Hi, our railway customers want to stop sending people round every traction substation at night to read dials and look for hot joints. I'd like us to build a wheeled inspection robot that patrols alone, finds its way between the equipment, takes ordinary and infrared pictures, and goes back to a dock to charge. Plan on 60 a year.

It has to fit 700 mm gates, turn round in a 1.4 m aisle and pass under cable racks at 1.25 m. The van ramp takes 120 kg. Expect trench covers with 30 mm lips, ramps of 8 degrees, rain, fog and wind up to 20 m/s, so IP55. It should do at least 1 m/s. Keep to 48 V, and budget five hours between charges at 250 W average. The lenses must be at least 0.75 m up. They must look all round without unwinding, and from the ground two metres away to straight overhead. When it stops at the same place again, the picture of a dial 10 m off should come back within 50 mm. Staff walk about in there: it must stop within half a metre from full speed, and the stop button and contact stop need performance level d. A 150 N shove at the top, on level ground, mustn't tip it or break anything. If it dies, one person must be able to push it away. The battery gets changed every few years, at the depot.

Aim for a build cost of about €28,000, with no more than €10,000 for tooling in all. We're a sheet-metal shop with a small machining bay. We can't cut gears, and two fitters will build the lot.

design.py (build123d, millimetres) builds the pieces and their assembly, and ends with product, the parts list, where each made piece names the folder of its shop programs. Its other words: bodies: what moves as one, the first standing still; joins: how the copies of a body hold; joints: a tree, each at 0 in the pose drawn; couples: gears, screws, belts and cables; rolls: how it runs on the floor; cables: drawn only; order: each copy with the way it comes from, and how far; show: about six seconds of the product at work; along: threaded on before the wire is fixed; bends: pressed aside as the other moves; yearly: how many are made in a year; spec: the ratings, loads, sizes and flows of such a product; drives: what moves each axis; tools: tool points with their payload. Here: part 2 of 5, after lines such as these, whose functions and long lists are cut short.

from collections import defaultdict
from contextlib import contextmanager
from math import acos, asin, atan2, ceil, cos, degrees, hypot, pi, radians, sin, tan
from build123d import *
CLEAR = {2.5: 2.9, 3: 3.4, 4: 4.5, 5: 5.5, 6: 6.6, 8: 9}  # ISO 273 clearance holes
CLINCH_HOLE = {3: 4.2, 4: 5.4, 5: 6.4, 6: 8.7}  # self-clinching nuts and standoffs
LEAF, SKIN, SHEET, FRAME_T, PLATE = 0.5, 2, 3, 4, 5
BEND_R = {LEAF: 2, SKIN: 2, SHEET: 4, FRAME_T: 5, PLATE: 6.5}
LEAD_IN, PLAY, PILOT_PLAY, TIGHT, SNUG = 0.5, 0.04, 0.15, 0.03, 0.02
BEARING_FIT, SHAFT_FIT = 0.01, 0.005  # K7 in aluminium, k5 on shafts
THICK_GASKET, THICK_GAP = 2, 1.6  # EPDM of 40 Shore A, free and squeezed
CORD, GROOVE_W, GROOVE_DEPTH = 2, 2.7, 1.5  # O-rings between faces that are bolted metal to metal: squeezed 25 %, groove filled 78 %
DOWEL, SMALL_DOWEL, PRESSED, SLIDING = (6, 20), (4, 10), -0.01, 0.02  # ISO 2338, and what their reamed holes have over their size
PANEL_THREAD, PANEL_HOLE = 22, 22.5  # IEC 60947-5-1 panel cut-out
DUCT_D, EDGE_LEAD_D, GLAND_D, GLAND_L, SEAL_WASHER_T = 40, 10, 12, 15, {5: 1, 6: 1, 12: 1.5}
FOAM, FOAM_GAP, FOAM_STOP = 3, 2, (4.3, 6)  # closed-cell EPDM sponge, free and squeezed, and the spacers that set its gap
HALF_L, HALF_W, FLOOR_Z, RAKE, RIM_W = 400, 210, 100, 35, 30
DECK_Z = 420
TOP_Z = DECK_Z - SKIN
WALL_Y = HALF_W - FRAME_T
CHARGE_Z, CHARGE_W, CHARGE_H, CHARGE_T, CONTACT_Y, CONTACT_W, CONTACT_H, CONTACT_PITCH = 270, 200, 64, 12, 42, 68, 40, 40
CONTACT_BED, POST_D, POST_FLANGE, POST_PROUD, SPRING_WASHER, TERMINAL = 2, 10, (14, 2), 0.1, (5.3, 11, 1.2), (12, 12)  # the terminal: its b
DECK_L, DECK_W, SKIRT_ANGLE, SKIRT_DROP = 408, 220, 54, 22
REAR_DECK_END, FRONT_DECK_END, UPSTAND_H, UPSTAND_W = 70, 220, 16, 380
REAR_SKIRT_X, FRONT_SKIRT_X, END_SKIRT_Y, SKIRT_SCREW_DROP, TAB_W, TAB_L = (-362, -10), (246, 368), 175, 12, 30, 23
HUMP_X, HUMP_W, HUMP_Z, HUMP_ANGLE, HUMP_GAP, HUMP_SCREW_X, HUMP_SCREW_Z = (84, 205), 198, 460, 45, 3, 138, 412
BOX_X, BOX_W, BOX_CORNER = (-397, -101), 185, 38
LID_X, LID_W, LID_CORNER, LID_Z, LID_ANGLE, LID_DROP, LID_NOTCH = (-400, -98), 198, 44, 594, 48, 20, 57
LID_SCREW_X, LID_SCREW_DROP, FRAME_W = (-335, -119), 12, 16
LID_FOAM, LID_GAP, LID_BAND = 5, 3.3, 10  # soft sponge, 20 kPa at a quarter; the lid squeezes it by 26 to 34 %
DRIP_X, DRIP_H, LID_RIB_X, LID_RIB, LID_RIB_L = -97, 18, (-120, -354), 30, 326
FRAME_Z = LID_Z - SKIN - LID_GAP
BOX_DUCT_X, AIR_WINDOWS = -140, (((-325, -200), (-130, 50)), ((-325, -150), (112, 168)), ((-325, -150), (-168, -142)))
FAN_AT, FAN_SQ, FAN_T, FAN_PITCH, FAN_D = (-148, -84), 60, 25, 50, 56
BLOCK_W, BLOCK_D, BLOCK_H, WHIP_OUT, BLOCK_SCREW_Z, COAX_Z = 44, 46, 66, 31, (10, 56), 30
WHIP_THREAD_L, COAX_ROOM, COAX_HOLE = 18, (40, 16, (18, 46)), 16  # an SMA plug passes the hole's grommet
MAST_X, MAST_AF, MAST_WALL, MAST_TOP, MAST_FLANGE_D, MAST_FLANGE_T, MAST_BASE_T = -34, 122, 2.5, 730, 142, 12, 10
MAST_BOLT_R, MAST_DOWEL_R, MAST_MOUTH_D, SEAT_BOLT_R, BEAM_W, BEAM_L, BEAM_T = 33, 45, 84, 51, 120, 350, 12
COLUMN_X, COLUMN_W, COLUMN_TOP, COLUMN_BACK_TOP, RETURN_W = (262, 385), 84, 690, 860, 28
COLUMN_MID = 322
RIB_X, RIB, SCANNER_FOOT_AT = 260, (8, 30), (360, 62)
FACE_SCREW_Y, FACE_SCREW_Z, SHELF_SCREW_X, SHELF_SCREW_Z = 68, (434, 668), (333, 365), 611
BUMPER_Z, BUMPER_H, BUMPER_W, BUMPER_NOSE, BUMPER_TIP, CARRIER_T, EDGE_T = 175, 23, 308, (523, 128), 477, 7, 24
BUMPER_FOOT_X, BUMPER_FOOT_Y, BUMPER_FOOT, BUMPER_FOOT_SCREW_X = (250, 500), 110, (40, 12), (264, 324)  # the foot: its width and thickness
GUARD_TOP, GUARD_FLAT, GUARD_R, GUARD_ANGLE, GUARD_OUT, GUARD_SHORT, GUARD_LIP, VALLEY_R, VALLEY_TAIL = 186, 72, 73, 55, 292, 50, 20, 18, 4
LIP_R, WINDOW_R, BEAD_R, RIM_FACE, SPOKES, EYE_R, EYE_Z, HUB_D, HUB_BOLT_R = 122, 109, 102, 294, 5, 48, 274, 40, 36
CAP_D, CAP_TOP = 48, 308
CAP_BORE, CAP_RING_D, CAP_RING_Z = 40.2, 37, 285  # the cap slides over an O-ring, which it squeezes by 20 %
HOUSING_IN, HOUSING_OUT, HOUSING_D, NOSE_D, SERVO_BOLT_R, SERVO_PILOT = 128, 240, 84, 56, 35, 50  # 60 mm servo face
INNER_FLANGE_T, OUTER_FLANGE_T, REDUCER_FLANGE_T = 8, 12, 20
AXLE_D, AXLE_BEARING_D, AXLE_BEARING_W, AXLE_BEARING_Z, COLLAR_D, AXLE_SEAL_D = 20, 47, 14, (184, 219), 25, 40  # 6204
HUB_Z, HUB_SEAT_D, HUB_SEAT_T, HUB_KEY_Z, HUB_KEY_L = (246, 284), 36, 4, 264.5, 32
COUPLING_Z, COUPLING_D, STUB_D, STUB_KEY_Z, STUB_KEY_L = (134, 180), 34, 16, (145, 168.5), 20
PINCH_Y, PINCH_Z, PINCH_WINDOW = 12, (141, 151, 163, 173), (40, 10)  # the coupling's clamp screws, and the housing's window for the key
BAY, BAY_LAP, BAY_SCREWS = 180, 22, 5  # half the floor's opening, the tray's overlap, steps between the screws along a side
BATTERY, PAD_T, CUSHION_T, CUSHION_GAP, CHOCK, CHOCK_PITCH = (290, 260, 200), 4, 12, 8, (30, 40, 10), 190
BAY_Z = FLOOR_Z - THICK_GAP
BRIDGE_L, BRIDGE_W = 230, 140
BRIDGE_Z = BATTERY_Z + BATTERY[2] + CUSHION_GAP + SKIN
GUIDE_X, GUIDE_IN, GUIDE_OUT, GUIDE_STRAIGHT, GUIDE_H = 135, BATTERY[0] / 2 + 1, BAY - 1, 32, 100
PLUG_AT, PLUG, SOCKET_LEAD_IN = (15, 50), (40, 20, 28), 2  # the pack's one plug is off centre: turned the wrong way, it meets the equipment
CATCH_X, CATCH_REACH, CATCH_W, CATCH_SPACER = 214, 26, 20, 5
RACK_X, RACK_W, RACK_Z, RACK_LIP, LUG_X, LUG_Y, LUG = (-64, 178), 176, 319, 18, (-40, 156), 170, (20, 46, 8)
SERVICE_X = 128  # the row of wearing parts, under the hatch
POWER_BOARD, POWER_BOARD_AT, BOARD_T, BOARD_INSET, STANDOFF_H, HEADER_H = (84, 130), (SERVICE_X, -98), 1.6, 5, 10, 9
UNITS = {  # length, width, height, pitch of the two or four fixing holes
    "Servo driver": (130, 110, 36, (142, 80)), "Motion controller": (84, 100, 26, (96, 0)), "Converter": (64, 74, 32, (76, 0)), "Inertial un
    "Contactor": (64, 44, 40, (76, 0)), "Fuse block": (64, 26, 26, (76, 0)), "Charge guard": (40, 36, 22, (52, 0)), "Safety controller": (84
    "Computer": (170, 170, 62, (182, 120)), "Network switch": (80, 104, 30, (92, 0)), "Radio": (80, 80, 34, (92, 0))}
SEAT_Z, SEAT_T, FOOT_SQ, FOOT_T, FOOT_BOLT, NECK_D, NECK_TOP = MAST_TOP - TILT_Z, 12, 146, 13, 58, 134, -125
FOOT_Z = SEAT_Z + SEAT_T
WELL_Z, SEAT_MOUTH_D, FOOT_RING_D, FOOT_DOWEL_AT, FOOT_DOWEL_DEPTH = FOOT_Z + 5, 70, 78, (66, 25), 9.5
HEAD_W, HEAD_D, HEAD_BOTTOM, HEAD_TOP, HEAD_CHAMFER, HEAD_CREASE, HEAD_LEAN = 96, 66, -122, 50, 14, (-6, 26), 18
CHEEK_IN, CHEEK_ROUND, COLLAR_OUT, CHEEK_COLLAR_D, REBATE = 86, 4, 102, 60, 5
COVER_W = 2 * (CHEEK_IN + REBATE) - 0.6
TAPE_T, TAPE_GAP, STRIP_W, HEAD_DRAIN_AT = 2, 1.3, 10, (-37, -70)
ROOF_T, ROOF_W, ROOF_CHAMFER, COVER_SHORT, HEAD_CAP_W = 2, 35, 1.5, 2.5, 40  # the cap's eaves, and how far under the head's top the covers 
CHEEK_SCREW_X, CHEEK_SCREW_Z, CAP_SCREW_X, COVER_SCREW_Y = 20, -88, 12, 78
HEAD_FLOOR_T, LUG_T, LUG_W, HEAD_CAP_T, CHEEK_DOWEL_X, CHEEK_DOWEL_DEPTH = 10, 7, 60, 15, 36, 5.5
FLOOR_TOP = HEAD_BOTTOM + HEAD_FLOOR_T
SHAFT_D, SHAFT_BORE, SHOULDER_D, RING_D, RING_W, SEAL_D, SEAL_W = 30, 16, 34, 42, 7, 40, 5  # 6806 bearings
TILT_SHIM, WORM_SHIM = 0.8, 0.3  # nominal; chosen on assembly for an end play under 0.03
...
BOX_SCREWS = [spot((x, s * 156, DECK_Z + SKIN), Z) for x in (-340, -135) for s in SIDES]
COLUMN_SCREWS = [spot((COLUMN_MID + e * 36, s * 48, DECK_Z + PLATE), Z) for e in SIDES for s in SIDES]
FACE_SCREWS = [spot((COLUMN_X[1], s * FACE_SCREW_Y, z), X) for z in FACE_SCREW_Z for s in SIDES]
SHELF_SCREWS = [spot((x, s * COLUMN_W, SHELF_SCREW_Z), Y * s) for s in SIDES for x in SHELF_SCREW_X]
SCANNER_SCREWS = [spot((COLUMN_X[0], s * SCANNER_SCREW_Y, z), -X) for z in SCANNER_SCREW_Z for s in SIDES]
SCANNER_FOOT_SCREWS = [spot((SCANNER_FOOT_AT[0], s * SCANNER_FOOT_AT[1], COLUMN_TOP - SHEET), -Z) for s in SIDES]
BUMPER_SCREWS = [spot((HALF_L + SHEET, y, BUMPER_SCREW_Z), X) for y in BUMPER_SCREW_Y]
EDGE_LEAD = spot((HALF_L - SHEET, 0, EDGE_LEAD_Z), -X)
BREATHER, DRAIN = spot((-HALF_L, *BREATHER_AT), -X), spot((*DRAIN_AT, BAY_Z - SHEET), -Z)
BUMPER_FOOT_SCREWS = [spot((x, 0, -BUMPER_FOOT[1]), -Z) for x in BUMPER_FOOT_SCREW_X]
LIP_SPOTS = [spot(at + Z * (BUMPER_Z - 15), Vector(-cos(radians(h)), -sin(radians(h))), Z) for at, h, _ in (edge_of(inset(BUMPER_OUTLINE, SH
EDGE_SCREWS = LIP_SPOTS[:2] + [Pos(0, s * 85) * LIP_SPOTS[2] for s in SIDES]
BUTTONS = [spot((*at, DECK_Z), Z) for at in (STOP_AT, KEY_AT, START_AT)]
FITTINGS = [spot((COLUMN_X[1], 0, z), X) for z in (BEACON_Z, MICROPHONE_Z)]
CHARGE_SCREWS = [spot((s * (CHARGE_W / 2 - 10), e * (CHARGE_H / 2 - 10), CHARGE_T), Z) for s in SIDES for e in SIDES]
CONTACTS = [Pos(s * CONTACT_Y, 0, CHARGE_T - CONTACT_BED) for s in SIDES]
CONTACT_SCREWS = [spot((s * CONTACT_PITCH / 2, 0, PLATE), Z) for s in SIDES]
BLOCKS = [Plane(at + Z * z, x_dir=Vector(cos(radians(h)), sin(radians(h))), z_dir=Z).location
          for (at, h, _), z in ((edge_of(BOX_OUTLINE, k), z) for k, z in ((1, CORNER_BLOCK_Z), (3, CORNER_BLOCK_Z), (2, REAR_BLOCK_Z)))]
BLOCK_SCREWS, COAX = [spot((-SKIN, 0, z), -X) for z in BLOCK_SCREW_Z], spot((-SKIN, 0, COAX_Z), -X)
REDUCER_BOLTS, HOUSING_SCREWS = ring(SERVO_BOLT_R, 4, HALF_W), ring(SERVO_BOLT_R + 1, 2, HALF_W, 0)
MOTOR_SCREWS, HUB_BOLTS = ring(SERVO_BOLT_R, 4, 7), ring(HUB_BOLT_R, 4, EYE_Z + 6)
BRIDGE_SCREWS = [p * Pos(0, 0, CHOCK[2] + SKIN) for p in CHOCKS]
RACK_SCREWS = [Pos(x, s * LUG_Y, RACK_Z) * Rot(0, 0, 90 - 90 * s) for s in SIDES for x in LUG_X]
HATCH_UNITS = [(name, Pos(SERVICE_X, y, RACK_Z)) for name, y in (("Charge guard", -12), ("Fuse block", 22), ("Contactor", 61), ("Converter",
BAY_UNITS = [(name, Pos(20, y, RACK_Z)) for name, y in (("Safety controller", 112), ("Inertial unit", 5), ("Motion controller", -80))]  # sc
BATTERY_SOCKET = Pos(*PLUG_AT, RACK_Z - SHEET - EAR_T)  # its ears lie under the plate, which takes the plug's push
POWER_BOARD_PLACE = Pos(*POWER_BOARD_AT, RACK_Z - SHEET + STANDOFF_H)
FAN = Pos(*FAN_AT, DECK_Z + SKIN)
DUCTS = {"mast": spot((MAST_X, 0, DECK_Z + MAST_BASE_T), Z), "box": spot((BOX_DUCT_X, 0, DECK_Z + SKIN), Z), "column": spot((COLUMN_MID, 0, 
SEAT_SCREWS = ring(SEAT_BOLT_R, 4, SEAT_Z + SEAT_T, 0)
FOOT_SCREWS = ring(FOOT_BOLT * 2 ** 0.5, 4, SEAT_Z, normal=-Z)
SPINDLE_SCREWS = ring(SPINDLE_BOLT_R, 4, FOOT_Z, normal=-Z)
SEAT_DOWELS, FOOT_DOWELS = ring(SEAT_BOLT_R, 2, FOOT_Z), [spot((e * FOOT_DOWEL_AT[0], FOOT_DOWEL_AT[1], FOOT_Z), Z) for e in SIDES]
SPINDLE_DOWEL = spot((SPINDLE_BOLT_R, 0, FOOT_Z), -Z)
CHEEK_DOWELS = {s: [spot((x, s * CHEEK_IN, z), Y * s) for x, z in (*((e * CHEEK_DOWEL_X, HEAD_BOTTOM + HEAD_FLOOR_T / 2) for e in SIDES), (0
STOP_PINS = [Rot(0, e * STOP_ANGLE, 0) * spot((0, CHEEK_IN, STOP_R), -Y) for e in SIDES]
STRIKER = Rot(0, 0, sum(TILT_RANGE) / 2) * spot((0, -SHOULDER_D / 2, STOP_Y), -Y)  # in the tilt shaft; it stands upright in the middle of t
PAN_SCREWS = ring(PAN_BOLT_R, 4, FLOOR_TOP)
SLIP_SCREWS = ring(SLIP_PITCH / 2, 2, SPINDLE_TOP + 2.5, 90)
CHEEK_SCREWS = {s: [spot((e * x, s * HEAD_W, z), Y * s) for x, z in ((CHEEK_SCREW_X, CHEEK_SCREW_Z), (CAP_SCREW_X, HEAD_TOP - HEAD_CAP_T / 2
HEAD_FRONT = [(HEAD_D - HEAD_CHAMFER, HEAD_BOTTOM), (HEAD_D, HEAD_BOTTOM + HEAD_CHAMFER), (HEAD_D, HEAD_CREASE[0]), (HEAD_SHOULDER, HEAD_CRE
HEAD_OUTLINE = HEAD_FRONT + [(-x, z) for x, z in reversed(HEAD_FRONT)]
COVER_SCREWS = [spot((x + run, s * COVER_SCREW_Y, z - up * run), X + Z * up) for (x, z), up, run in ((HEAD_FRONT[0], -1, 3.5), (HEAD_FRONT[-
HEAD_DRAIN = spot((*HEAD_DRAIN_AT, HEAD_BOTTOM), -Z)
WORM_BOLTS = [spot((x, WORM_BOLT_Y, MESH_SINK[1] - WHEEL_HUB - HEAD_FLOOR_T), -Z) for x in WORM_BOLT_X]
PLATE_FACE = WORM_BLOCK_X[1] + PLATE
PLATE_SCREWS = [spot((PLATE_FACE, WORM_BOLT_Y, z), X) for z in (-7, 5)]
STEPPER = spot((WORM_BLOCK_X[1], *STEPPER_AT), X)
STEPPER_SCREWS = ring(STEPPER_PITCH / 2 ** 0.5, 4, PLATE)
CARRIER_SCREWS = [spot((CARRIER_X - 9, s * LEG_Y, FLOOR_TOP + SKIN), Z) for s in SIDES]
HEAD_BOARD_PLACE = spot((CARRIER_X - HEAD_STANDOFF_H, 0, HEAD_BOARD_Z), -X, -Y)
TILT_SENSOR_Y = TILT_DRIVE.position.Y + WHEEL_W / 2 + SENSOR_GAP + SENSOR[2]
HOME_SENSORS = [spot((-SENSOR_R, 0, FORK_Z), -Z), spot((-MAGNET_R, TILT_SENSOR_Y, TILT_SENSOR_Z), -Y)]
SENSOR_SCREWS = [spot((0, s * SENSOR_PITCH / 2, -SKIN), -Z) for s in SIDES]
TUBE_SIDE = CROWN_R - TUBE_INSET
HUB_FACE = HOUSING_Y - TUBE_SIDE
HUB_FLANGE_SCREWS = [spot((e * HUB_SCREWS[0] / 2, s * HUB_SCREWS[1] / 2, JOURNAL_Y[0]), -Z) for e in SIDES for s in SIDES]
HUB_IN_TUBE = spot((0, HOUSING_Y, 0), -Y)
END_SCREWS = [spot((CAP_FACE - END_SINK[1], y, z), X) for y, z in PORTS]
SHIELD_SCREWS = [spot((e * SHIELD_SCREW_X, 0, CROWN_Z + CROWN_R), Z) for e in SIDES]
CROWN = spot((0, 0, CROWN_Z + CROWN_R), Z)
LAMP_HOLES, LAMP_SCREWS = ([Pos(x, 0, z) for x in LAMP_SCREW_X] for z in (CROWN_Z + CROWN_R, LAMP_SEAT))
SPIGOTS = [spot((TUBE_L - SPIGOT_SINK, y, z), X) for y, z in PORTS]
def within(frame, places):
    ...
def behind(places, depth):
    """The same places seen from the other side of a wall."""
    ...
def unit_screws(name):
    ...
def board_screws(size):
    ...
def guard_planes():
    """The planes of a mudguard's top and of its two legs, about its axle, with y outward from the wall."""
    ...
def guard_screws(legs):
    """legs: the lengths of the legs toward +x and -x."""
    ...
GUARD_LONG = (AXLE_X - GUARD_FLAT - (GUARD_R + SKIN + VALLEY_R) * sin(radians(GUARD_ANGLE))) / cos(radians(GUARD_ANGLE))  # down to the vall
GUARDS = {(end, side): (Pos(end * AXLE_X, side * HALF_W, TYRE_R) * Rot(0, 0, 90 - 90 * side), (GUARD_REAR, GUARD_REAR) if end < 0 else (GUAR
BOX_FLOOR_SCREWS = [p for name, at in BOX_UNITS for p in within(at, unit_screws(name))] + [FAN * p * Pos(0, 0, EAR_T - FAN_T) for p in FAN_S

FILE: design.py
def make_column_rib():
    """Cross member under the column's back."""
    with BuildPart() as rib:
        block(RIB[0] / 2, BEAM_L / 2, (-RIB[1], 0))
    return rib.part


def make_battery_tray():
    """Shuts the floor from below and carries only the battery."""
    with BuildPart() as tray:
        block(BAY + BAY_LAP, BAY + BAY_LAP, (BAY_Z - SHEET, BAY_Z), 10)
        screw_holes(BATTERY_TRAY_SCREWS, 5)
        holes([DRAIN], GLAND_D + 0.5, SHEET)
    return tray.part


def make_tray_gasket():
    with BuildPart() as gasket:
        block(BAY + BAY_LAP - 4, BAY + BAY_LAP - 4, (BAY_Z, BAY_Z + THICK_GASKET), 6)
        block(BAY + 4, BAY + 4, (BAY_Z, BAY_Z + THICK_GASKET), 6, SUB)
        screw_holes(BATTERY_TRAY_SCREWS, 5)
    return gasket.part


def make_tray_catch():
    """Holds the tray up while its screws are out."""
    with BuildPart() as catch:
        block((-CATCH_REACH, CATCH_W / 2), CATCH_W / 2, (-FRAME_T, 0), 8)
        screw_holes([Pos()], 6)
    return catch.part


def make_battery_chock():
    """Four of them stand beside the battery and take the bridge's screws."""
    with BuildPart() as chock:
        block(CHOCK[0] / 2, CHOCK[1] / 2, (0, CHOCK[2]))
        holes([Pos(0, 0, CHOCK[2])], 6, CHOCK[2])
    return chock.part


def make_battery_guide():
    """Six of them lead the tray into the floor's opening, and hold it within 1 mm from 10 mm before the plug meets its socket. Those at the ends fence the battery in."""
    with BuildPart() as guide:
        prism(flank(PLATE / 2), [(GUIDE_IN, 0), (GUIDE_OUT, 0), (GUIDE_OUT, GUIDE_STRAIGHT), (GUIDE_IN + PLATE, GUIDE_H), (GUIDE_IN, GUIDE_H)], PLATE)
    return guide.part


def battery_frame(thickness):
    with BuildPart() as pad:
        block(BRIDGE_L / 2 - 5, BATTERY[1] / 2 - 10, (0, thickness), 8)
        block(BRIDGE_L / 2 - 25, BATTERY[1] / 2 - 30, (0, thickness), 8, SUB)
    return pad.part


def make_battery_pad():
    return battery_frame(PAD_T)


def make_battery_cushion():
    """Foam under the bridge: it takes up the pack's tolerance in height."""
    return battery_frame(CUSHION_T)


def make_battery_bridge():
    """Clamps the battery down on its tray."""
    back, top = setback(SKIN), level(BRIDGE_Z - SKIN)
    leg, half = BRIDGE_Z - BAY_Z - CHOCK[2] - 2 * back, BRIDGE_L / 2 - 28
    with BuildPart() as bridge:
        block(BRIDGE_L / 2, BRIDGE_W - back, (BRIDGE_Z - SKIN, BRIDGE_Z))
        for side in SIDES:
            down = fold(top, (0, side * (BRIDGE_W - back)), 90 * side, BRIDGE_L, -90, SKIN, leg)
            fold(down, (leg, 0), 0, BRIDGE_L, 90, SKIN, 20)
        prism(flank(BRIDGE_W), [(half, BRIDGE_Z - 24), (-half, BRIDGE_Z - 24), (-half, BAY_Z + 34), (half, BAY_Z + 34)], 2 * BRIDGE_W, 10, SUB)
        block(half, BATTERY[1] / 2 - 32, (BRIDGE_Z - SKIN, BRIDGE_Z), 10, SUB)
        screw_holes(BRIDGE_SCREWS, 6)
    return bridge.part


def make_equipment_plate():
    """Stays in the hull, above the battery. Each unit on it comes off by itself: the wearing parts through the hatch, the others from below."""
    back, face, (x, y), (length, width, *_) = setback(SHEET), level(RACK_Z - SHEET), PLUG_AT, UNITS["Battery socket"]
    with BuildPart() as plate:
        block((RACK_X[0] + back, RACK_X[1] - back), RACK_W, (RACK_Z - SHEET, RACK_Z))
        for end, edge in zip(SIDES, RACK_X[::-1]):
            fold(face, (edge - end * back, 0), 90 - 90 * end, 2 * RACK_W, -90 * end, SHEET, RACK_LIP - back)
        block((x - length / 2 - 0.5, x + length / 2 + 0.5), (y - width / 2 - 0.5, y + width / 2 + 0.5), (RACK_Z - SHEET, RACK_Z), 3, SUB)
        block((SERVICE_X - 28, SERVICE_X + 28), (POWER_BOARD_AT[1] - 50, POWER_BOARD_AT[1] + 50), (RACK_Z - SHEET, RACK_Z), 10, SUB)  # air under the power board
        screw_holes(RACK_SCREWS, 5)
        holes([p for name, at in HATCH_UNITS for p in within(at, unit_screws(name))] + behind(within(BATTERY_SOCKET, unit_screws("Battery socket")), 0), 3, 8)
        screw_holes([p for name, at in BAY_UNITS for p in within(at, unit_screws(name))], 3, 8)
        holes(within(POWER_BOARD_PLACE, board_screws(POWER_BOARD)), CLINCH_HOLE[3], 15)
    return plate.part


def make_plate_lug():
    """Welded to a side wall."""
    with BuildPart() as lug:
        block(LUG[0] / 2, (WALL_Y - LUG_Y - LUG[1], WALL_Y - LUG_Y), (-LUG[2], 0))
        holes([Pos()], 5, LUG[2])
    return lug.part


def make_contact_carrier():
    """Insulates the two docking contacts on the rear wall."""
    with BuildPart() as carrier:
        block(CHARGE_W / 2, CHARGE_H / 2, (0, CHARGE_T), 6)
        for side in SIDES:
            block((side * (CONTACT_Y - CONTACT_W / 2 - 0.3), side * (CONTACT_Y + CONTACT_W / 2 + 0.3)), CONTACT_H / 2 + 0.3, (CHARGE_T - CONTACT_BED, CHARGE_T), 5, SUB)
        holes([c * p for c in CONTACTS for p in CONTACT_SCREWS], POST_D + 0.2, PLATE + CHARGE_T)
        screw_holes(CHARGE_SCREWS, 4, sunk=True)
    return carrier.part


def make_charging_contact():
    with BuildPart() as contact:
        block(CONTACT_W / 2, CONTACT_H / 2, (0, PLATE), 6)
        screw_holes(CONTACT_SCREWS, 5, sunk=True)
    return contact.part


def make_contact_post():
    """Carries both the charging current and the screw's force through the carrier, so that no plastic lies in the clamped stack."""
    (flange, t), c, end = POST_FLANGE, LEAD_IN, CHARGE_T - CONTACT_BED + POST_PROUD
    with BuildPart() as post:
        turned([(CLEAR[5], 0), (POST_D, 0, c), (POST_D, end), (flange, end), (flange, end + t), (CLEAR[5], end + t)])
    return post.part


def make_bumper_shelf():
    face, lip = level(BUMPER_Z - SHEET), BUMPER_H - 1
    with BuildPart() as shelf:
        pan_of(face, BUMPER_OUTLINE, SHEET, -90, [lip, 0, 0, 0, 0, 0, 0, 0, lip, lip])
        fold(face, (HALF_L + setback(SHEET), 0), 180, 380, -90, SHEET, 30)
        screw_holes(BUMPER_SCREWS, 6, SHEET)
        holes([EDGE_LEAD], GLAND_D + 0.5, 8)
        screw_holes(EDGE_SCREWS, 4, SHEET)
        holes([LIP_SPOTS[2]], EDGE_LEAD_D, SHEET)
    return shelf.part


def make_bumper_foot():
    """Two under each end catch the robot before it tips over. They bear on the floor as far as its raked corner."""
    with BuildPart() as foot:
        block(BUMPER_FOOT_X, BUMPER_FOOT[0] / 2, (-BUMPER_FOOT[1], 0), 8)
        screw_holes(BUMPER_FOOT_SCREWS, 6, sunk=True)
    return foot.part


def mudguard(legs):
    width = GUARD_OUT - HALF_W - setback(SKIN)
    top = guard_planes()[0]
    with BuildPart() as guard:
        prism(top, mirrored([(GUARD_FLAT, width / 2), (-GUARD_FLAT, width / 2)]), SKIN)
        fold(top, (0, -width / 2), -90, 2 * GUARD_FLAT - 12, -90, SKIN, GUARD_LIP - setback(SKIN))
        for end, length in zip(SIDES, legs):
            leg = fold(top, (end * GUARD_FLAT, 0), 90 - 90 * end, width, -GUARD_ANGLE, SKIN, length, GUARD_R)
            fold(leg, (length / 2, -end * width / 2), -90 * end, length - 12, -90, SKIN, GUARD_LIP - setback(SKIN))
            if length == GUARD_LONG:  # a front guard runs on round the valley
                fold(leg, (length, 0), 0, width, 2 * GUARD_ANGLE, SKIN, VALLEY_TAIL, VALLEY_R)
        screw_holes(guard_screws(legs), 5, SKIN)
    return guard.part


def make_rear_mudguard():
    return mudguard(GUARDS[-1, 1][1])


def make_front_left_mudguard():
    return mudguard(GUARDS[1, 1][1])


def make_front_right_mudguard():
    return mudguard(GUARDS[1, -1][1])


# ---------------------------------------------------------------- decks, rear box, mast and column
def deck(outer, inner):
    """A deck with a skirt on three sides, and an upstand that keeps rain out of the service opening."""
    slant, way = SKIRT_DROP / sin(radians(SKIRT_ANGLE)), 1 if inner > outer else -1
    end = inner - way * setback(SKIN)
    pan_of(level(TOP_Z), mirrored([(max(outer, end), DECK_W), (min(outer, end), DECK_W)]), SKIN, -SKIRT_ANGLE, [slant, slant * (way > 0), slant, slant * (way < 0)])
    fold(level(TOP_Z), (end, 0), 90 - 90 * way, UPSTAND_W, 90, SKIN, UPSTAND_H + SKIN - setback(SKIN))


def make_rear_deck():
    with BuildPart() as rear:
        deck(-DECK_L, REAR_DECK_END)
        screw_holes(REAR_SKIRT_SCREWS + BOX_SCREWS, 5, 8)
        screw_holes(BOX_FLOOR_SCREWS, 4)
        screw_holes(MAST_SCREWS, 8)
        screw_holes(MAST_DOWELS, DOWEL[0])
        holes([DUCTS["mast"], DUCTS["box"]], DUCT_D, 30)
        holes([FAN], FAN_D, 30)
        for x, y in AIR_WINDOWS:
            block(x, y, (TOP_Z, DECK_Z), 12, SUB)
    return rear.part


def make_front_deck():
    with BuildPart() as front:
        deck(DECK_L, FRONT_DECK_END)
        screw_holes(FRONT_SKIRT_SCREWS + COLUMN_SCREWS, 5, 8)
        holes([DUCTS["column"]], DUCT_D, 30)
        holes(BUTTONS, PANEL_HOLE, SKIN)
    return front.part


def make_raised_cover():
    """Roofs the service opening: its ends stop just above the decks, its sides run on down past their skirts."""
    back, face, slope = setback(SKIN, HUMP_ANGLE), level(HUMP_Z - SKIN), sin(radians(HUMP_ANGLE))
    short, long = (HUMP_Z - DECK_Z - HUMP_GAP) / slope - back, (HUMP_Z - DECK_Z + SKIRT_DROP) / slope - back
    flare, half_x, half_y, middle = short * cos(radians(HUMP_ANGLE)) + 1.2, (HUMP_X[1] - HUMP_X[0]) / 2 - back, HUMP_W - back, sum(HUMP_X) / 2
    with BuildPart() as cover:
        block((middle - half_x, middle + half_x), half_y, (HUMP_Z - SKIN, HUMP_Z))
        for way in SIDES:
            fold(face, (middle + way * half_x, 0), 90 - 90 * way, 2 * half_y, -HUMP_ANGLE, SKIN, mirrored([(short, half_y + flare), (0, half_y)]))
            wing = [(0, half_x), (short, half_x + flare), (long, half_x + flare - 5), (long, -half_x - flare - 4), (short, -half_x - flare), (0, -half_x)]
            fold(face, (middle, way * half_y), 90 * way, 2 * half_x, -HUMP_ANGLE, SKIN, [(u, -way * v) for u, v in wing][::way])
        screw_holes(HUMP_SCREWS, 5, SKIN)
    return cover.part


BOX_H = FRAME_Z - FRAME_T - DECK_Z


def make_rear_box():
    """Back, cut-off corners and sides in one strip, so that no slit runs up a corner."""
    back, face = setback(SKIN, 45), across(BOX_X[0]).shift_origin((BOX_X[0], 0, DECK_Z + BOX_H / 2))
    half, corner = BOX_W - BOX_CORNER - back, BOX_CORNER * 2 ** 0.5 - 2 * back
    with BuildPart() as box:
        prism(face, mirrored([(half, BOX_H / 2), (-half, BOX_H / 2)]), SKIN)
        for side in SIDES:
            slant = fold(face, (side * half, 0), 90 - 90 * side, BOX_H, 45, SKIN, corner)
            fold(slant, (corner, 0), 0, BOX_H, 45, SKIN, BOX_X[1] - BOX_X[0] - BOX_CORNER - back)
        for place in BLOCKS:
            screw_holes(within(place, BLOCK_SCREWS), 5, SKIN)
            holes([place * COAX], COAX_HOLE, SKIN)
    return box.part


def make_box_floor():
    """Floor and front wall of the rear box, welded into it all round."""
    back = setback(SKIN)
    with BuildPart() as floor:
        with BuildSketch(level(DECK_Z)) as outline:
            Polygon(*inset(BOX_OUTLINE, [SKIN] * 5 + [back]), align=None)
            fillet(outline.vertices().sort_by(Axis.X)[:4], BEND_R[SKIN])
        extrude(amount=SKIN)
        fold(level(DECK_Z), (BOX_X[1] - back, 0), 0, 2 * (BOX_W - SKIN), 90, SKIN, BOX_H - back)
        screw_holes(BOX_SCREWS, 5)
        screw_holes(BOX_FLOOR_SCREWS, 4)
        holes([DUCTS["box"]], DUCT_D, SKIN)
        holes([FAN], FAN_D, SKIN)
        for x, y in AIR_WINDOWS:  # the fan drives the box's air round the hull, whose walls give off the heat
            block(x, y, (DECK_Z, DECK_Z + SKIN), 12, SUB)
    return floor.part


def make_box_frame():
    """Stiffens the box's rim and takes the lid's screws."""
    with BuildPart() as frame:
        prism(level(FRAME_Z - FRAME_T), BOX_OUTLINE, FRAME_T, 2)
        for place in LID_SCREWS:
            skirt_tab(FRAME_Z, place, LID_ANGLE, TAB_L - 4)
        prism(level(FRAME_Z - FRAME_T), inset(BOX_OUTLINE, FRAME_W), FRAME_T, 8, SUB)
        holes(LID_SCREWS, CLINCH_HOLE[5], SKIN + FRAME_T + 1)
    return frame.part


def make_lid_gasket():
    with BuildPart() as gasket:
        prism(level(FRAME_Z), inset(BOX_OUTLINE, (FRAME_W - LID_BAND) / 2), LID_FOAM, 6)
        prism(level(FRAME_Z), inset(BOX_OUTLINE, (FRAME_W + LID_BAND) / 2), LID_FOAM, 6, SUB)
    return gasket.part


def make_box_lid():
    with BuildPart() as lid:
        pan_of(level(LID_Z - SKIN), LID_OUTLINE, SKIN, -LID_ANGLE, [LID_DROP / sin(radians(LID_ANGLE))] * 6)
        block((DRIP_X - setback(SKIN), MAST_X), LID_NOTCH, (DECK_Z, LID_Z), mode=SUB)  # the skirt stops either side of the mast
        fold(level(LID_Z - SKIN), (DRIP_X - setback(SKIN), 0), 0, 2 * (LID_NOTCH - SKIN), -90, SKIN, DRIP_H - setback(SKIN))  # a drip lip hangs between box and mast
        screw_holes(LID_SCREWS, 5, SKIN)
    return lid.part


def make_lid_rib():
    """Two of these angles are welded under the lid, each from screw to screw. They keep its ends down on the gasket, also where the skirt is cut."""
    with BuildPart() as rib:
        block((0, LID_RIB), LID_RIB_L / 2, (0, SKIN))
        block((0, SKIN), LID_RIB_L / 2, (0, LID_RIB))
    return rib.part


def make_antenna_block():
    with BuildPart() as body:
        block((0, BLOCK_D), BLOCK_W / 2, (0, BLOCK_H), 5)
        holes([Pos(WHIP_OUT, 0, BLOCK_H)], 16, WHIP_THREAD_L)  # M16 x 1.5 for the antenna's base
        depth, half, (low, high) = COAX_ROOM
        holes([Pos(WHIP_OUT, 0, BLOCK_H)], 14.5, BLOCK_H - high + 4)
        prism(across(0), [(y, z) for z, y in mirrored([(high, half), (low, half)])][::-1], depth, 6, SUB)  # room for the coax to bend
        holes(BLOCK_SCREWS, 5, SKIN + 16)
    return body.part


def hexagon(across_flats):
    return [(across_flats / 3 ** 0.5 * cos(a), across_flats / 3 ** 0.5 * sin(a)) for a in (radians(30 + 60 * k) for k in range(6))]


def make_mast_tube():
    length = MAST_TOP - MAST_FLANGE_T - DECK_Z
    with BuildPart() as tube:
        prism(Plane.XY, hexagon(MAST_AF), length, 5)
        prism(Plane.XY, hexagon(MAST_AF - 2 * MAST_WALL), length, 5 - MAST_WALL, SUB)
    return tube.part

def make_mast_base():
    """Welded into the foot of the tube."""
    with BuildPart() as base:
        prism(Plane.XY, hexagon(MAST_AF - 2 * MAST_WALL), MAST_BASE_T, 4)
        holes([Pos(0, 0, MAST_BASE_T)], DUCT_D, MAST_BASE_T)
        screw_holes(ring(MAST_BOLT_R, 4, MAST_BASE_T), 8)
        dowel_seats(BASE_SEATS, DOWEL, MAST_BASE_T)
    return base.part


def make_mast_flange():
    with BuildPart() as flange:
        sleeve(MAST_MOUTH_D, MAST_FLANGE_D, SEAT_Z - MAST_FLANGE_T, SEAT_Z)
        holes(SEAT_SCREWS, 6, 30)
        dowel_holes(SEAT_DOWELS, DOWEL, PRESSED, 30)
    return flange.part


def make_column():
    """Back and sides of the scanner column; the back runs on up behind the scanner."""
    back, height, middle = setback(SHEET), COLUMN_TOP - DECK_Z, (COLUMN_TOP + DECK_Z) / 2
    side_l, face = COLUMN_X[1] - SHEET - COLUMN_X[0] - 2 * back, across(COLUMN_X[0])
    with BuildPart() as column:
        prism(face, [(y, z) for z, y in mirrored([(COLUMN_BACK_TOP, COLUMN_W - back - 8), (COLUMN_BACK_TOP - 8, COLUMN_W - back), (DECK_Z, COLUMN_W - back)])][::-1], SHEET)
        for side in SIDES:
            wall = fold(face, (side * (COLUMN_W - back), middle), 90 - 90 * side, height, 90, SHEET, side_l)
            fold(wall, (side_l, 0), 0, height, 90, SHEET, RETURN_W - back)
        holes(FACE_SCREWS, CLINCH_HOLE[4], 8)
        screw_holes(SHELF_SCREWS, 5, SHEET)
        screw_holes(SCANNER_SCREWS, 6, SHEET)
    return column.part


def make_column_foot():
    """Welded into the foot of the column."""
    with BuildPart() as foot:
        block((COLUMN_X[0] + SHEET, COLUMN_X[1] - 2 * SHEET), COLUMN_W - SHEET, (DECK_Z, DECK_Z + PLATE), 6)
        holes([DUCTS["column"]], DUCT_D, PLATE)
        screw_holes(COLUMN_SCREWS, 5)
    return foot.part


def make_column_front():
    with BuildPart() as front:
        prism(across(COLUMN_X[1] - SHEET), [(y, z) for z, y in mirrored([(COLUMN_TOP, COLUMN_W), (DECK_Z + 0.5, COLUMN_W)])][::-1], SHEET, 2)
        screw_holes(FACE_SCREWS, 4)
        holes(FITTINGS, PANEL_HOLE, SHEET)
    return front.part


def make_scanner_shelf():
    """Closes the column's top, and holds the scanner's foot so that a push doesn't bend the column's back."""
    back, half, x = setback(SHEET), COLUMN_W - SHEET - 0.2, (COLUMN_X[0] + 8, COLUMN_X[1] - 11)
    with BuildPart() as shelf:
        block(x, half - back, (COLUMN_TOP - SHEET, COLUMN_TOP))
        for side in SIDES:
            fold(level(COLUMN_TOP - SHEET), (sum(x) / 2, side * (half - back)), 90 * side, x[1] - x[0], -90, SHEET, COLUMN_TOP - SHELF_SCREW_Z + 12 - back)
        holes([Pos(COLUMN_MID, 0, COLUMN_TOP)], DUCT_D, SHEET)
        holes(SHELF_SCREWS, CLINCH_HOLE[5], 8)
        screw_holes(SCANNER_FOOT_SCREWS, 6, SHEET)
    return shelf.part


# ---------------------------------------------------------------- wheel corner
AXLE_CLIP_Z, BEARING_STOP = AXLE_BEARING_Z[0], AXLE_BEARING_Z[1] + AXLE_BEARING_W
CAP_FLOOR = CAP_TOP - 3
WAIST = (HOUSING_IN + INNER_FLANGE_T, WALL_Y - OUTER_FLANGE_T)
STUB_Z, COLLAR_END = sum(COUPLING_Z) / 2, HUB_Z[0] - HUB_SEAT_T
AXLE_THREAD = (HUB_Z[1] + 2, HUB_Z[1] + 19.5)


def make_axle_housing():
    """Holds both axle bearings and the seal."""
    c, seat, nose = LEAD_IN, AXLE_BEARING_D - BEARING_FIT, NOSE_D - PILOT_PLAY
    with BuildPart() as housing:
        turned([(SERVO_PILOT + PLAY, HOUSING_IN, c), (HOUSING_D, HOUSING_IN, c), (HOUSING_D, WAIST[0]), (NOSE_D, WAIST[0]), (NOSE_D, WAIST[1]), (HOUSING_D, WAIST[1]),
                (HOUSING_D, WALL_Y, c), (nose, WALL_Y), (nose, HOUSING_OUT, 1), (AXLE_SEAL_D, HOUSING_OUT, c), (AXLE_SEAL_D, BEARING_STOP), (seat, BEARING_STOP),
                (seat, AXLE_CLIP_Z), (49.5, AXLE_CLIP_Z), (49.5, AXLE_CLIP_Z - 1.85), (seat, AXLE_CLIP_Z - 1.85),  # DIN 472 groove
                (seat, AXLE_CLIP_Z - 7, 1), (SERVO_PILOT + PLAY, AXLE_CLIP_Z - 7)])
        screw_holes(REDUCER_BOLTS, 5, 100)
        holes(HOUSING_SCREWS, 6, 25)
        slot(Plane((0, PINCH_Y, STUB_Z), x_dir=Z, z_dir=X), *PINCH_WINDOW, NOSE_D)
    return housing.part


def make_bearing_spacer():
    with BuildPart() as spacer:
        sleeve(41, AXLE_BEARING_D - 0.2, AXLE_BEARING_Z[0] + AXLE_BEARING_W, AXLE_BEARING_Z[1], LEAD_IN)
    return spacer.part


def make_axle():
    """The nut, at 100 N m, clamps the hub on the 36 mm flange with 50 MPa."""
    c, stub, seat = LEAD_IN, STUB_D - SNUG, AXLE_D + SHAFT_FIT
    with BuildPart() as axle:
        turned([(0, STUB_Z), (stub, STUB_Z, c), (stub, COUPLING_Z[1]), (AXLE_D, COUPLING_Z[1], c), (AXLE_D, AXLE_CLIP_Z - 1.3), (19, AXLE_CLIP_Z - 1.3), (19, AXLE_CLIP_Z), (seat, AXLE_CLIP_Z),  # DIN 471 groove
                (seat, BEARING_STOP), (COLLAR_D, BEARING_STOP, c), (COLLAR_D, COLLAR_END), (HUB_SEAT_D, COLLAR_END, c), (HUB_SEAT_D, HUB_Z[0], c), (AXLE_D - PLAY, HUB_Z[0]), (AXLE_D - PLAY, HUB_Z[1] - 1, c),
                (13.7, HUB_Z[1] - 1), (13.7, AXLE_THREAD[0]), (16, AXLE_THREAD[0]), (16, AXLE_THREAD[1], 1), (0, AXLE_THREAD[1])])  # M16 x 1.5
        keyseat(STUB_D / 2 - 3, STUB_KEY_Z[1], STUB_KEY_L, 5)
        keyseat(AXLE_D / 2 - 3.5, HUB_KEY_Z, HUB_KEY_L, 6)
    return axle.part


def make_wheel_hub():
    c, face = LEAD_IN, EYE_Z + 6
    with BuildPart() as hub:
        turned([(AXLE_D, HUB_Z[0], c), (HUB_D - PLAY, HUB_Z[0], c), (HUB_D - PLAY, EYE_Z), (2 * EYE_R - 2, EYE_Z), (2 * EYE_R - 2, face, c), (CAP_BORE - 0.1, face), (CAP_BORE - 0.1, face + 10, c),
                (32, face + 10), (32, HUB_Z[1]), (AXLE_D, HUB_Z[1])])
        sleeve(CAP_RING_D, CAP_D, CAP_RING_Z - GROOVE_W / 2, CAP_RING_Z + GROOVE_W / 2, mode=SUB)
        keyway(AXLE_D / 2 + 2.8, 6, HUB_Z)
        screw_holes(HUB_BOLTS, 6, 6)
    return hub.part


def make_hub_cap():
    with BuildPart() as cap:
        turned([(CAP_BORE, EYE_Z + 6, 1), (CAP_D, EYE_Z + 6, 2), (CAP_D, CAP_TOP, 1.5), (0, CAP_TOP), (0, CAP_FLOOR), (CAP_BORE, CAP_FLOOR)])  # it pulls off by hand, with some 60 N; a lever gets under the chamfer at its foot
    return cap.part


# ---------------------------------------------------------------- head
PAN_WHEEL_Z = FLOOR_TOP + WHEEL_HUB
SPINDLE_THREAD = (PAN_WHEEL_Z + WHEEL_RECESS - 0.5, SPINDLE_TOP)
WHEEL_KEY_Z = -6.5
WHEEL_SEAT_Y, TRACK_Y = CHEEK_IN - WHEEL_HUB - WHEEL_RECESS, CHEEK_IN + RING_W + 1
HUB_KEY_Y = JOURNAL_Y[0] + 8


def make_head_seat():
    """Between the mast's flange and the head's foot, which stands on it metal to metal. Two dowels bring the head back to the same pan zero."""
    with BuildPart() as seat:
        block(FOOT_SQ / 2, FOOT_SQ / 2, (SEAT_Z, SEAT_Z + SEAT_T), 10)
        holes([Pos(0, 0, FOOT_Z)], SEAT_MOUTH_D, SEAT_T)
        sleeve(FOOT_RING_D, FOOT_RING_D + 2 * GROOVE_W, FOOT_Z - GROOVE_DEPTH, FOOT_Z, mode=SUB)
        dowel_seats(SEAT_DOWELS, DOWEL, SEAT_T)
        dowel_holes(FOOT_DOWELS, DOWEL, PRESSED, SEAT_T)
        screw_holes(SEAT_SCREWS, 6, sunk=True)
        screw_holes(FOOT_SCREWS, 8)
    return seat.part


def make_head_foot():
    with BuildPart() as foot:
        block(FOOT_SQ / 2, FOOT_SQ / 2, (FOOT_Z, FOOT_Z + FOOT_T), 10)
        boss([Pos(0, 0, FOOT_Z)], NECK_D, NECK_TOP - FOOT_Z)
        holes([Pos(0, 0, NECK_TOP)], PAN_SEAL_D, 8, PAN_SEAL_D + 2 * LEAD_IN)
        holes([Pos(0, 0, NECK_TOP)], PAN_HOUSING_D + 5, NECK_TOP - WELL_Z)
        holes([spot((0, 0, FOOT_Z), -Z)], SHOULDER_D, 20)
        turned([(PAN_SEAL_D + 8, FOOT_Z), (NECK_D - 8, FOOT_Z), (NECK_D - 8, NECK_TOP - 7), (PAN_SEAL_D + 8, NECK_TOP - 7)], mode=SUB)
        screw_holes(SPINDLE_SCREWS, 5, 6)
        dowel_holes([SPINDLE_DOWEL], SMALL_DOWEL, SLIDING, 6)
        dowel_seats(behind(FOOT_DOWELS, 0), DOWEL, FOOT_DOWEL_DEPTH)
        screw_holes(FOOT_SCREWS, 8)
    return foot.part


def make_pan_spindle():
    """Stands still on the foot."""
    c, (thread, top) = LEAD_IN, SPINDLE_THREAD
    with BuildPart() as spindle:
        turned([(SHAFT_BORE, FOOT_Z, 1), (SHOULDER_D - PLAY, FOOT_Z, c), (SHOULDER_D - PLAY, WELL_Z), (60, WELL_Z), (60, WELL_Z + 6, c), (SHOULDER_D, WELL_Z + 6),
                (SHOULDER_D, PAN_RING_Z[0], c), (SHAFT_D - BEARING_FIT, PAN_RING_Z[0]), (SHAFT_D - BEARING_FIT, FLOOR_TOP - 6),
                (SHAFT_D - PLAY, FLOOR_TOP - 6), (SHAFT_D - PLAY, thread - 2.5), (27.7, thread - 2.5), (27.7, thread), (SHAFT_D - PLAY, thread), (SHAFT_D - PLAY, top, 1), (SHAFT_BORE, top, c)])  # M30 x 1.5
        keyseat(SHAFT_D / 2 - THIN_KEY_DEPTH, PAN_WHEEL_Z + WHEEL_KEY_Z, THIN_KEY[2], THIN_KEY[0])
        holes(SPINDLE_SCREWS, 5, 12)
        dowel_holes([SPINDLE_DOWEL], SMALL_DOWEL, PRESSED, 12)
        holes(SLIP_SCREWS, 2.5, 10)
    return spindle.part


def make_pan_housing():
    """Hangs under the head's floor with both pan bearings."""
    c, bottom, top = LEAD_IN, PAN_RING_Z[0] - 3, PAN_RING_Z[1] + RING_W
    with BuildPart() as housing:
        turned([(39, bottom), (PAN_HOUSING_D, bottom, 1), (PAN_HOUSING_D, HEAD_BOTTOM, c), (PAN_PILOT_D - PLAY, HEAD_BOTTOM), (PAN_PILOT_D - PLAY, top, c), (RING_D - BEARING_FIT, top, c), (RING_D - BEARING_FIT, PAN_RING_Z[0]), (39, PAN_RING_Z[0])])
        holes(PAN_SCREWS, 5, HEAD_FLOOR_T + 14)
    return housing.part


def make_pan_spacer():
    with BuildPart() as spacer:  # between the outer rings
        sleeve(38.6, RING_D - 0.2, PAN_RING_Z[0] + RING_W, PAN_RING_Z[1])
    return spacer.part


def make_inner_spacer():
    with BuildPart() as spacer:  # between the inner rings, so that the locknut can be drawn tight on the worm wheel
        sleeve(SHAFT_D + 0.2, SHOULDER_D, PAN_RING_Z[0] + RING_W, PAN_RING_Z[1])
    return spacer.part


def make_wheel_spacer():
    with BuildPart() as spacer:  # between the upper inner ring and the worm wheel
        sleeve(SHAFT_D + 0.2, SHOULDER_D, PAN_RING_Z[1] + RING_W, FLOOR_TOP)
    return spacer.part


def head_core(by):
    """The head's outline, drawn in by so much under the two covers; it ends under the cap's roof."""
    return inset(HEAD_OUTLINE, [by] * 4 + [ROOF_T] + [by] * 4 + [0])


def mesh_holes(drive):
    holes(within(drive, WORM_BOLTS), MESH_HOLE, HEAD_FLOOR_T - MESH_SINK[1])
    boss(within(drive, WORM_BOLTS), *MESH_SINK, SUB)


def make_head_floor():
    with BuildPart() as floor:
        prism(flank(CHEEK_IN), head_core(SKIN + FOAM_GAP), 2 * CHEEK_IN)
        block(HEAD_D - 10, CHEEK_IN, (HEAD_BOTTOM, FLOOR_TOP), mode=Mode.INTERSECT)
        for side in SIDES:
            block(LUG_W / 2, (side * (CHEEK_IN - LUG_T), side * CHEEK_IN), (FLOOR_TOP, CHEEK_SCREW_Z + 8))
            holes(CHEEK_SCREWS[side][:2], 5, 20)
            dowel_holes(CHEEK_DOWELS[side][:2], SMALL_DOWEL, PRESSED, 7)
        holes([spot((0, 0, HEAD_BOTTOM), -Z)], PAN_PILOT_D, PAN_RING_Z[1] + RING_W - HEAD_BOTTOM)
        holes([Pos(0, 0, FLOOR_TOP)], 39, HEAD_FLOOR_T)
        screw_holes(PAN_SCREWS, 5, sunk=True)
        mesh_holes(PAN_DRIVE)
        holes(CARRIER_SCREWS, 4, 20)
        holes([HEAD_DRAIN], GLAND_D, HEAD_FLOOR_T)  # M12 x 1.5
        for end in ENDS:
            holes(within(end, COVER_SCREWS[:2]), 4, 16)
    return floor.part


def make_head_cap():
    """Its roof laps over both covers' upper edges, so that rain drips onto them and not into the seams."""
    eaves = [(ROOF_W, HEAD_TOP - ROOF_T), (ROOF_W, HEAD_TOP - ROOF_CHAMFER), (ROOF_W - ROOF_CHAMFER, HEAD_TOP)]
    with BuildPart() as cap:
        prism(flank(CHEEK_IN), head_core(SKIN + FOAM_GAP), 2 * CHEEK_IN)
        block(HEAD_CAP_W, CHEEK_IN, (HEAD_TOP - HEAD_CAP_T, HEAD_TOP), mode=Mode.INTERSECT)
        prism(flank(COVER_W / 2), eaves + [(-x, z) for x, z in reversed(eaves)], COVER_W)
        block(24, 62, (HEAD_TOP - HEAD_CAP_T, HEAD_TOP - 4), 8, SUB)
        for side in SIDES:
            holes(CHEEK_SCREWS[side][2:], 5, HEAD_W - CHEEK_IN + 14)
            dowel_holes(CHEEK_DOWELS[side][2:], SMALL_DOWEL, PRESSED, 7)
        for end in ENDS:
            holes(within(end, COVER_SCREWS[2:]), 4, 18)
    return cap.part


def cheek(side):
    """A side of the head, with the tilt bearing's seat inside and the seal's outside. Its dowel holes are reamed in the set-up that bores the seat."""
    def layer(y):
        return Plane((0, side * y, 0), x_dir=X * -side, z_dir=Y * side)
    with BuildPart() as plate:
        prism(layer(CHEEK_IN + REBATE), HEAD_OUTLINE, HEAD_W - CHEEK_IN - REBATE, 5)
        fillet(plate.faces().sort_by(Axis.Y)[-(side > 0)].edges(), CHEEK_ROUND)
        prism(layer(CHEEK_IN), head_core(SKIN + TAPE_GAP), REBATE, 1.5)
        boss([layer(HEAD_W).location], CHEEK_COLLAR_D, COLLAR_OUT - HEAD_W)
        holes([layer(COLLAR_OUT).location], SEAL_D, SEAL_W, SEAL_D + 2 * LEAD_IN)
        holes([layer(COLLAR_OUT).location], 38.6, 20)
        holes([spot((0, side * CHEEK_IN, 0), Y * -side)], RING_D - BEARING_FIT, RING_W + TILT_SHIM * (side > 0), RING_D + 2 * LEAD_IN)
        dowel_seats(behind(CHEEK_DOWELS[side][:2], 0), SMALL_DOWEL, CHEEK_DOWEL_DEPTH)
        dowel_holes(behind(CHEEK_DOWELS[side][2:], 0), SMALL_DOWEL, SLIDING, CHEEK_DOWEL_DEPTH)
        screw_holes(CHEEK_SCREWS[side], 5, sunk=True)
        if side < 0:
            mesh_holes(TILT_DRIVE)
        else:
            dowel_holes(STOP_PINS, DOWEL, PRESSED, STOP_DEPTH + 0.5)
    return plate.part


def make_left_cheek():
    return cheek(1)


def make_right_cheek():
    return cheek(-1)


def make_head_cover():
    """Front and back of the head."""
    width, face = COVER_W, Plane((HEAD_D, 0, 0), x_dir=Z, z_dir=-X)
    low, lean, crown = (setback(SKIN, a) for a in (45, HEAD_LEAN, 45 - HEAD_LEAN))
    chin, _, brow, top = (edge_of(HEAD_OUTLINE, k)[2] for k in range(4))
    with BuildPart() as cover:
        prism(face, mirrored([(HEAD_CREASE[0] - lean, width / 2), (HEAD_FRONT[1][1] + low, width / 2)]), SKIN)
        fold(face, (HEAD_FRONT[1][1] + low, 0), 180, width, 45, SKIN, chin - low)
        slope = fold(face, (HEAD_CREASE[0] - lean, 0), 0, width, HEAD_LEAN, SKIN, brow - lean - crown)
        fold(slope, (brow - lean - crown, 0), 0, width, 45 - HEAD_LEAN, SKIN, top - crown - COVER_SHORT * 2 ** 0.5)
        screw_holes(COVER_SCREWS, 4, SKIN)
    return cover.part


def make_cover_gasket():
    """Sponge under the upper and the lower edge of each head cover."""
    with BuildPart() as gasket:
        block(CHEEK_IN - 0.1, STRIP_W / 2, (0, FOAM))
        holes([Pos(s * COVER_SCREW_Y, 0, FOAM) for s in SIDES], FOAM_STOP[1], FOAM)
    return gasket.part


def make_board_carrier():
    """Holds the head board and the home sensors."""
    back, face = setback(SKIN), Plane((CARRIER_X, 0, 0), x_dir=-Y, z_dir=-X)
    w, low, knee, top = HEAD_BOARD[0] / 2, FLOOR_TOP + back, FORK_Z + back, HEAD_BOARD_Z + HEAD_BOARD[1] / 2
    reach, root = -CARRIER_X + SKIN - back, BEND_R[SKIN] - TILT_SENSOR_Y
    tab_top, tab_foot = (TILT_SENSOR_Z + side * SENSOR_TAB[1] / 2 for side in SIDES)
    with BuildPart() as carrier:
        prism(face, [(-w, knee), (-LEG_Y - 10, knee), (-LEG_Y - 10, low), (-LEG_Y + 10, low), (-LEG_Y + 10, knee), (LEG_Y - 10, knee), (LEG_Y - 10, low), (LEG_Y + 10, low), (LEG_Y + 10, knee),
                     (w, knee), (w, top - 10), (65.5, top - 4), (65.5, tab_top), (root, tab_top), (root, tab_foot), (root + SKIN / 2, tab_foot), (root + SKIN / 2, top),
                     (36, top), (30, top - 22), (-30, top - 22), (-36, top), (-w, top)], SKIN)
        for side in SIDES:
            fold(face, (side * LEG_Y, low), -90, 20, 90, SKIN, 12)
        gap = ROTOR_AF / 2 + 0.15
        fold(face, (0, knee), -90, 16, -90, SKIN, mirrored([(reach - 5, gap), (reach + 4, gap), (reach + 4, 8), (0, 8)]))
        fold(face, (root, TILT_SENSOR_Z), 180, SENSOR_TAB[1], -90, SKIN, SENSOR_TAB[0])
        screw_holes(CARRIER_SCREWS, 4, SKIN)
        holes(within(HEAD_BOARD_PLACE, board_screws(HEAD_BOARD)), CLINCH_HOLE[3], 10)
        screw_holes([at * p for at in HOME_SENSORS for p in SENSOR_SCREWS], 3, SKIN)
    return carrier.part


def make_worm_block():
    """The worm runs in a room that is packed with grease and open only toward the wheel."""
    x, y, z = GREASE_ROOM
    with BuildPart() as body:
        block(WORM_BLOCK_X, WORM_BLOCK_Y, (-WHEEL_HUB, WORM_BLOCK_TOP))
        prism(flank(y), mirrored([(x, z), (-x, z)]), y - WORM_BLOCK_Y[0], GREASE_R, SUB)
        block(x - GREASE_R, (WORM_BLOCK_Y[0], WORM_BLOCK_Y[0] + GREASE_RELIEF), (-WHEEL_HUB, 0), mode=SUB)  # passes the wheel's rim on the way in
        mouth = [spot((WORM_BLOCK_X[1], 0, 0), X)]
        holes(mouth, WORM_RING_D - BEARING_FIT, WORM_BLOCK_X[1] - WORM_RING_X[0] + WORM_SHIM, WORM_RING_D + 2 * LEAD_IN)
        holes(mouth, 16, 80)
        holes(WORM_BOLTS, 5, 40)
        holes(PLATE_SCREWS, 4, PLATE + 12)
    return body.part


def make_motor_plate():
    """Holds the stepper, whose screws have room to tension the belt, and shuts the worm's bearings in."""
    (y, z), half = STEPPER_AT, STEPPER_SQ / 2
    with BuildPart() as plate:
        prism(across(WORM_BLOCK_X[1]), [(WORM_BLOCK_Y[0], 0.5 - WHEEL_HUB), (WORM_BLOCK_Y[1], 0.5 - WHEEL_HUB), (WORM_BLOCK_Y[1], 0), (y + half + 0.5, z - half - 2), (y + half + 0.5, z + half + 1),
                                        (y - half - 1, z + half + 1), (y - half - 1, z - half - 2), (WORM_BLOCK_Y[0], 0)], PLATE, 2)
        holes([STEPPER * Pos(0, 0, PLATE)], STEPPER_PILOT + 1.4, PLATE)
        holes([spot((PLATE_FACE, 0, 0), X)], 16, PLATE)
        holes(within(STEPPER, STEPPER_SCREWS), 5.2, PLATE)
        screw_holes(PLATE_SCREWS, 4)
    return plate.part


def make_tilt_shaft():
    """z runs from the right housing to the left one."""
    def end(way, shoulder):
        c, wheel, seat, track, journal = LEAD_IN, WHEEL_SEAT_D + TIGHT, SHAFT_D + SHAFT_FIT, SHAFT_D - PLAY, JOURNAL_D - SNUG
        steps = [(SHOULDER_D, shoulder, c), *([(wheel, shoulder), (wheel, CHEEK_IN)] if shoulder < CHEEK_IN else []), (seat, CHEEK_IN), (seat, TRACK_Y), (track, TRACK_Y), (track, JOURNAL_Y[0], c),
                 (journal, JOURNAL_Y[0]), (journal, SHAFT_END, 1), (SHAFT_BORE, SHAFT_END, 1)]
        return [(s[0], way * s[1], *s[2:]) for s in steps]
    with BuildPart() as shaft:
        turned(end(-1, WHEEL_SEAT_Y)[::-1] + end(1, CHEEK_IN))
        keyseat(WHEEL_SEAT_D / 2 - THIN_KEY_DEPTH, WHEEL_HUB - CHEEK_IN + WHEEL_KEY_Z, THIN_KEY[2], THIN_KEY[0])
        for side in SIDES:
            keyseat(JOURNAL_D / 2 - THIN_KEY_DEPTH, side * HUB_KEY_Y, THIN_KEY[2], THIN_KEY[0])
        slot(Plane((0, 0, 0), x_dir=Z, z_dir=-Y), *CABLE_WINDOW, 20)
        dowel_holes([STRIKER], DOWEL, PRESSED, (SHOULDER_D - SHAFT_BORE) / 2 + 2)
    return shaft.part


def make_tilt_hub():
    """The keyway slits its thin sleeve, which a collar clamps on the shaft without play."""
    c = LEAD_IN
    with BuildPart() as hub:
        turned([(JOURNAL_D, JOURNAL_Y[0], c), (HUB_FLANGE_D, JOURNAL_Y[0], c), (HUB_FLANGE_D, HUB_FACE), (HUB_BOSS_D - 0.1, HUB_FACE), (HUB_BOSS_D - 0.1, JOURNAL_Y[1], c),
                (SLEEVE_D - SNUG, JOURNAL_Y[1]), (SLEEVE_D - SNUG, SHAFT_END, c), (JOURNAL_D, SHAFT_END)])
        keyway(SLEEVE_D / 2 + 0.3, THIN_KEY[0], (JOURNAL_Y[0], SHAFT_END))
        screw_holes(HUB_FLANGE_SCREWS, 4, 6, sunk=True)
    return hub.part


# ---------------------------------------------------------------- camera housings
def housing_outline(by, radius, pad=0):
    """The housing's section drawn in by so much: a round crown on a keel of five flats. pad thickens the two upright flats."""
    keel = inset([(-CROWN_R, CROWN_Z), (-CROWN_R, WAIST_Z), (-KEEL_W, KEEL_Z), (KEEL_W, KEEL_Z), (CROWN_R, WAIST_Z), (CROWN_R, CROWN_Z)], [by] * 5 + [0])
    with BuildSketch() as section:
        with BuildLine():
            Polyline(*keel)
            ThreePointArc(keel[-1], (0, CROWN_Z + CROWN_R - by), keel[0])
        make_face()
        if pad:
            Rectangle(2 * (CROWN_R - by - pad), 300, mode=Mode.INTERSECT)
        fillet(section.vertices().filter_by_position(Axis.Y, KEEL_Z, 0), radius)
    return section.sketch


def tube_void():
    """The hollow of the camera tube, with its four screw ports and the rib under the crown."""
    with BuildSketch() as void:
        add(housing_outline(TUBE_INSET + TUBE_WALL, 4, TUBE_PAD - TUBE_WALL))
        for y, z in PORTS:
            with Locations(Pos(y, z) * Rot(0, 0, degrees(atan2(z - CROWN_Z, y))) * Pos(5, 0)):
                SlotCenterToCenter(10, 10, mode=SUB)
        with Locations((0, CROWN_Z + CROWN_R)):
            Rectangle(RIB_W + 8, 2 * (TUBE_INSET + TUBE_WALL + 2), mode=SUB)
    return void.sketch


def make_camera_tube():
    with BuildPart() as tube:
        extrude(across(-TUBE_L) * housing_outline(TUBE_INSET, 6), 2 * TUBE_L, dir=X)
        with BuildSketch(across(-TUBE_L)):  # the sunshield lies on this rib, with air under the rest of it
            with Locations((0, CROWN_Z)):
                Circle(CROWN_R - SHIELD_T)
            with Locations((0, CROWN_Z + CROWN_R)):
                Rectangle(RIB_W, 12, mode=Mode.INTERSECT)
        extrude(amount=2 * TUBE_L)
        extrude(across(-TUBE_L) * tube_void(), 2 * TUBE_L, dir=X, mode=SUB)
        for end in ENDS:
            holes(within(end, END_SCREWS), 4, CAP_FACE - END_SINK[1] - TUBE_L + 16)
            boss(within(end, SPIGOTS), SPIGOT_D, SPIGOT_SINK, SUB)
        holes([spot((0, TUBE_SIDE, 0), Y)], HUB_BOSS_D, 16)
        holes(within(HUB_IN_TUBE, HUB_FLANGE_SCREWS), 4, 14)
        holes(SHIELD_SCREWS + LAMP_HOLES, 4, 10)
        holes([CROWN], LAMP_HOLE, 10)  # M12 x 1: the lamp's lead passes it, or a plug shuts it
    return tube.part

def make_sunshield():
    with BuildPart() as shield:
        with BuildSketch(Plane((0, 0, CROWN_Z), x_dir=X, z_dir=Vector(0, -sin(radians(90 - SHIELD_ARC / 2)), cos(radians(90 - SHIELD_ARC / 2))))):
            with Locations((0, CROWN_R - SHIELD_T / 2)):
                Rectangle(2 * TUBE_L, SHIELD_T)
        revolve(axis=Axis((0, 0, CROWN_Z), X), revolution_arc=SHIELD_ARC)
        holes([spot((0, CROWN_R, 0), Y)], HUB_FLANGE_D + 3, 10)  # clears the tilt hub
        screw_holes(SHIELD_SCREWS + LAMP_HOLES, 4, 5)
        holes([CROWN], LAMP_HOLE + 1, 5)
    return shield.part


def make_cap_gasket():
    with BuildPart() as gasket:
        extrude(across(TUBE_L) * housing_outline(TUBE_INSET, 6), CAP_GASKET, dir=X)
        with BuildSketch(across(TUBE_L)):
            add(housing_outline(TUBE_INSET + TUBE_PAD, 4))
            with Locations(*PORTS):
                Circle(6, mode=SUB)
        extrude(amount=CAP_GASKET, mode=SUB)
        holes(END_SCREWS, SPIGOT_D, END_CAP_T)
    return gasket.part


VISOR_PLANE = Plane(spot((CAP_FACE + VISOR, 0, KEEL_Z), Vector(cos(radians(VISOR_ANGLE)), 0, -sin(radians(VISOR_ANGLE)))))
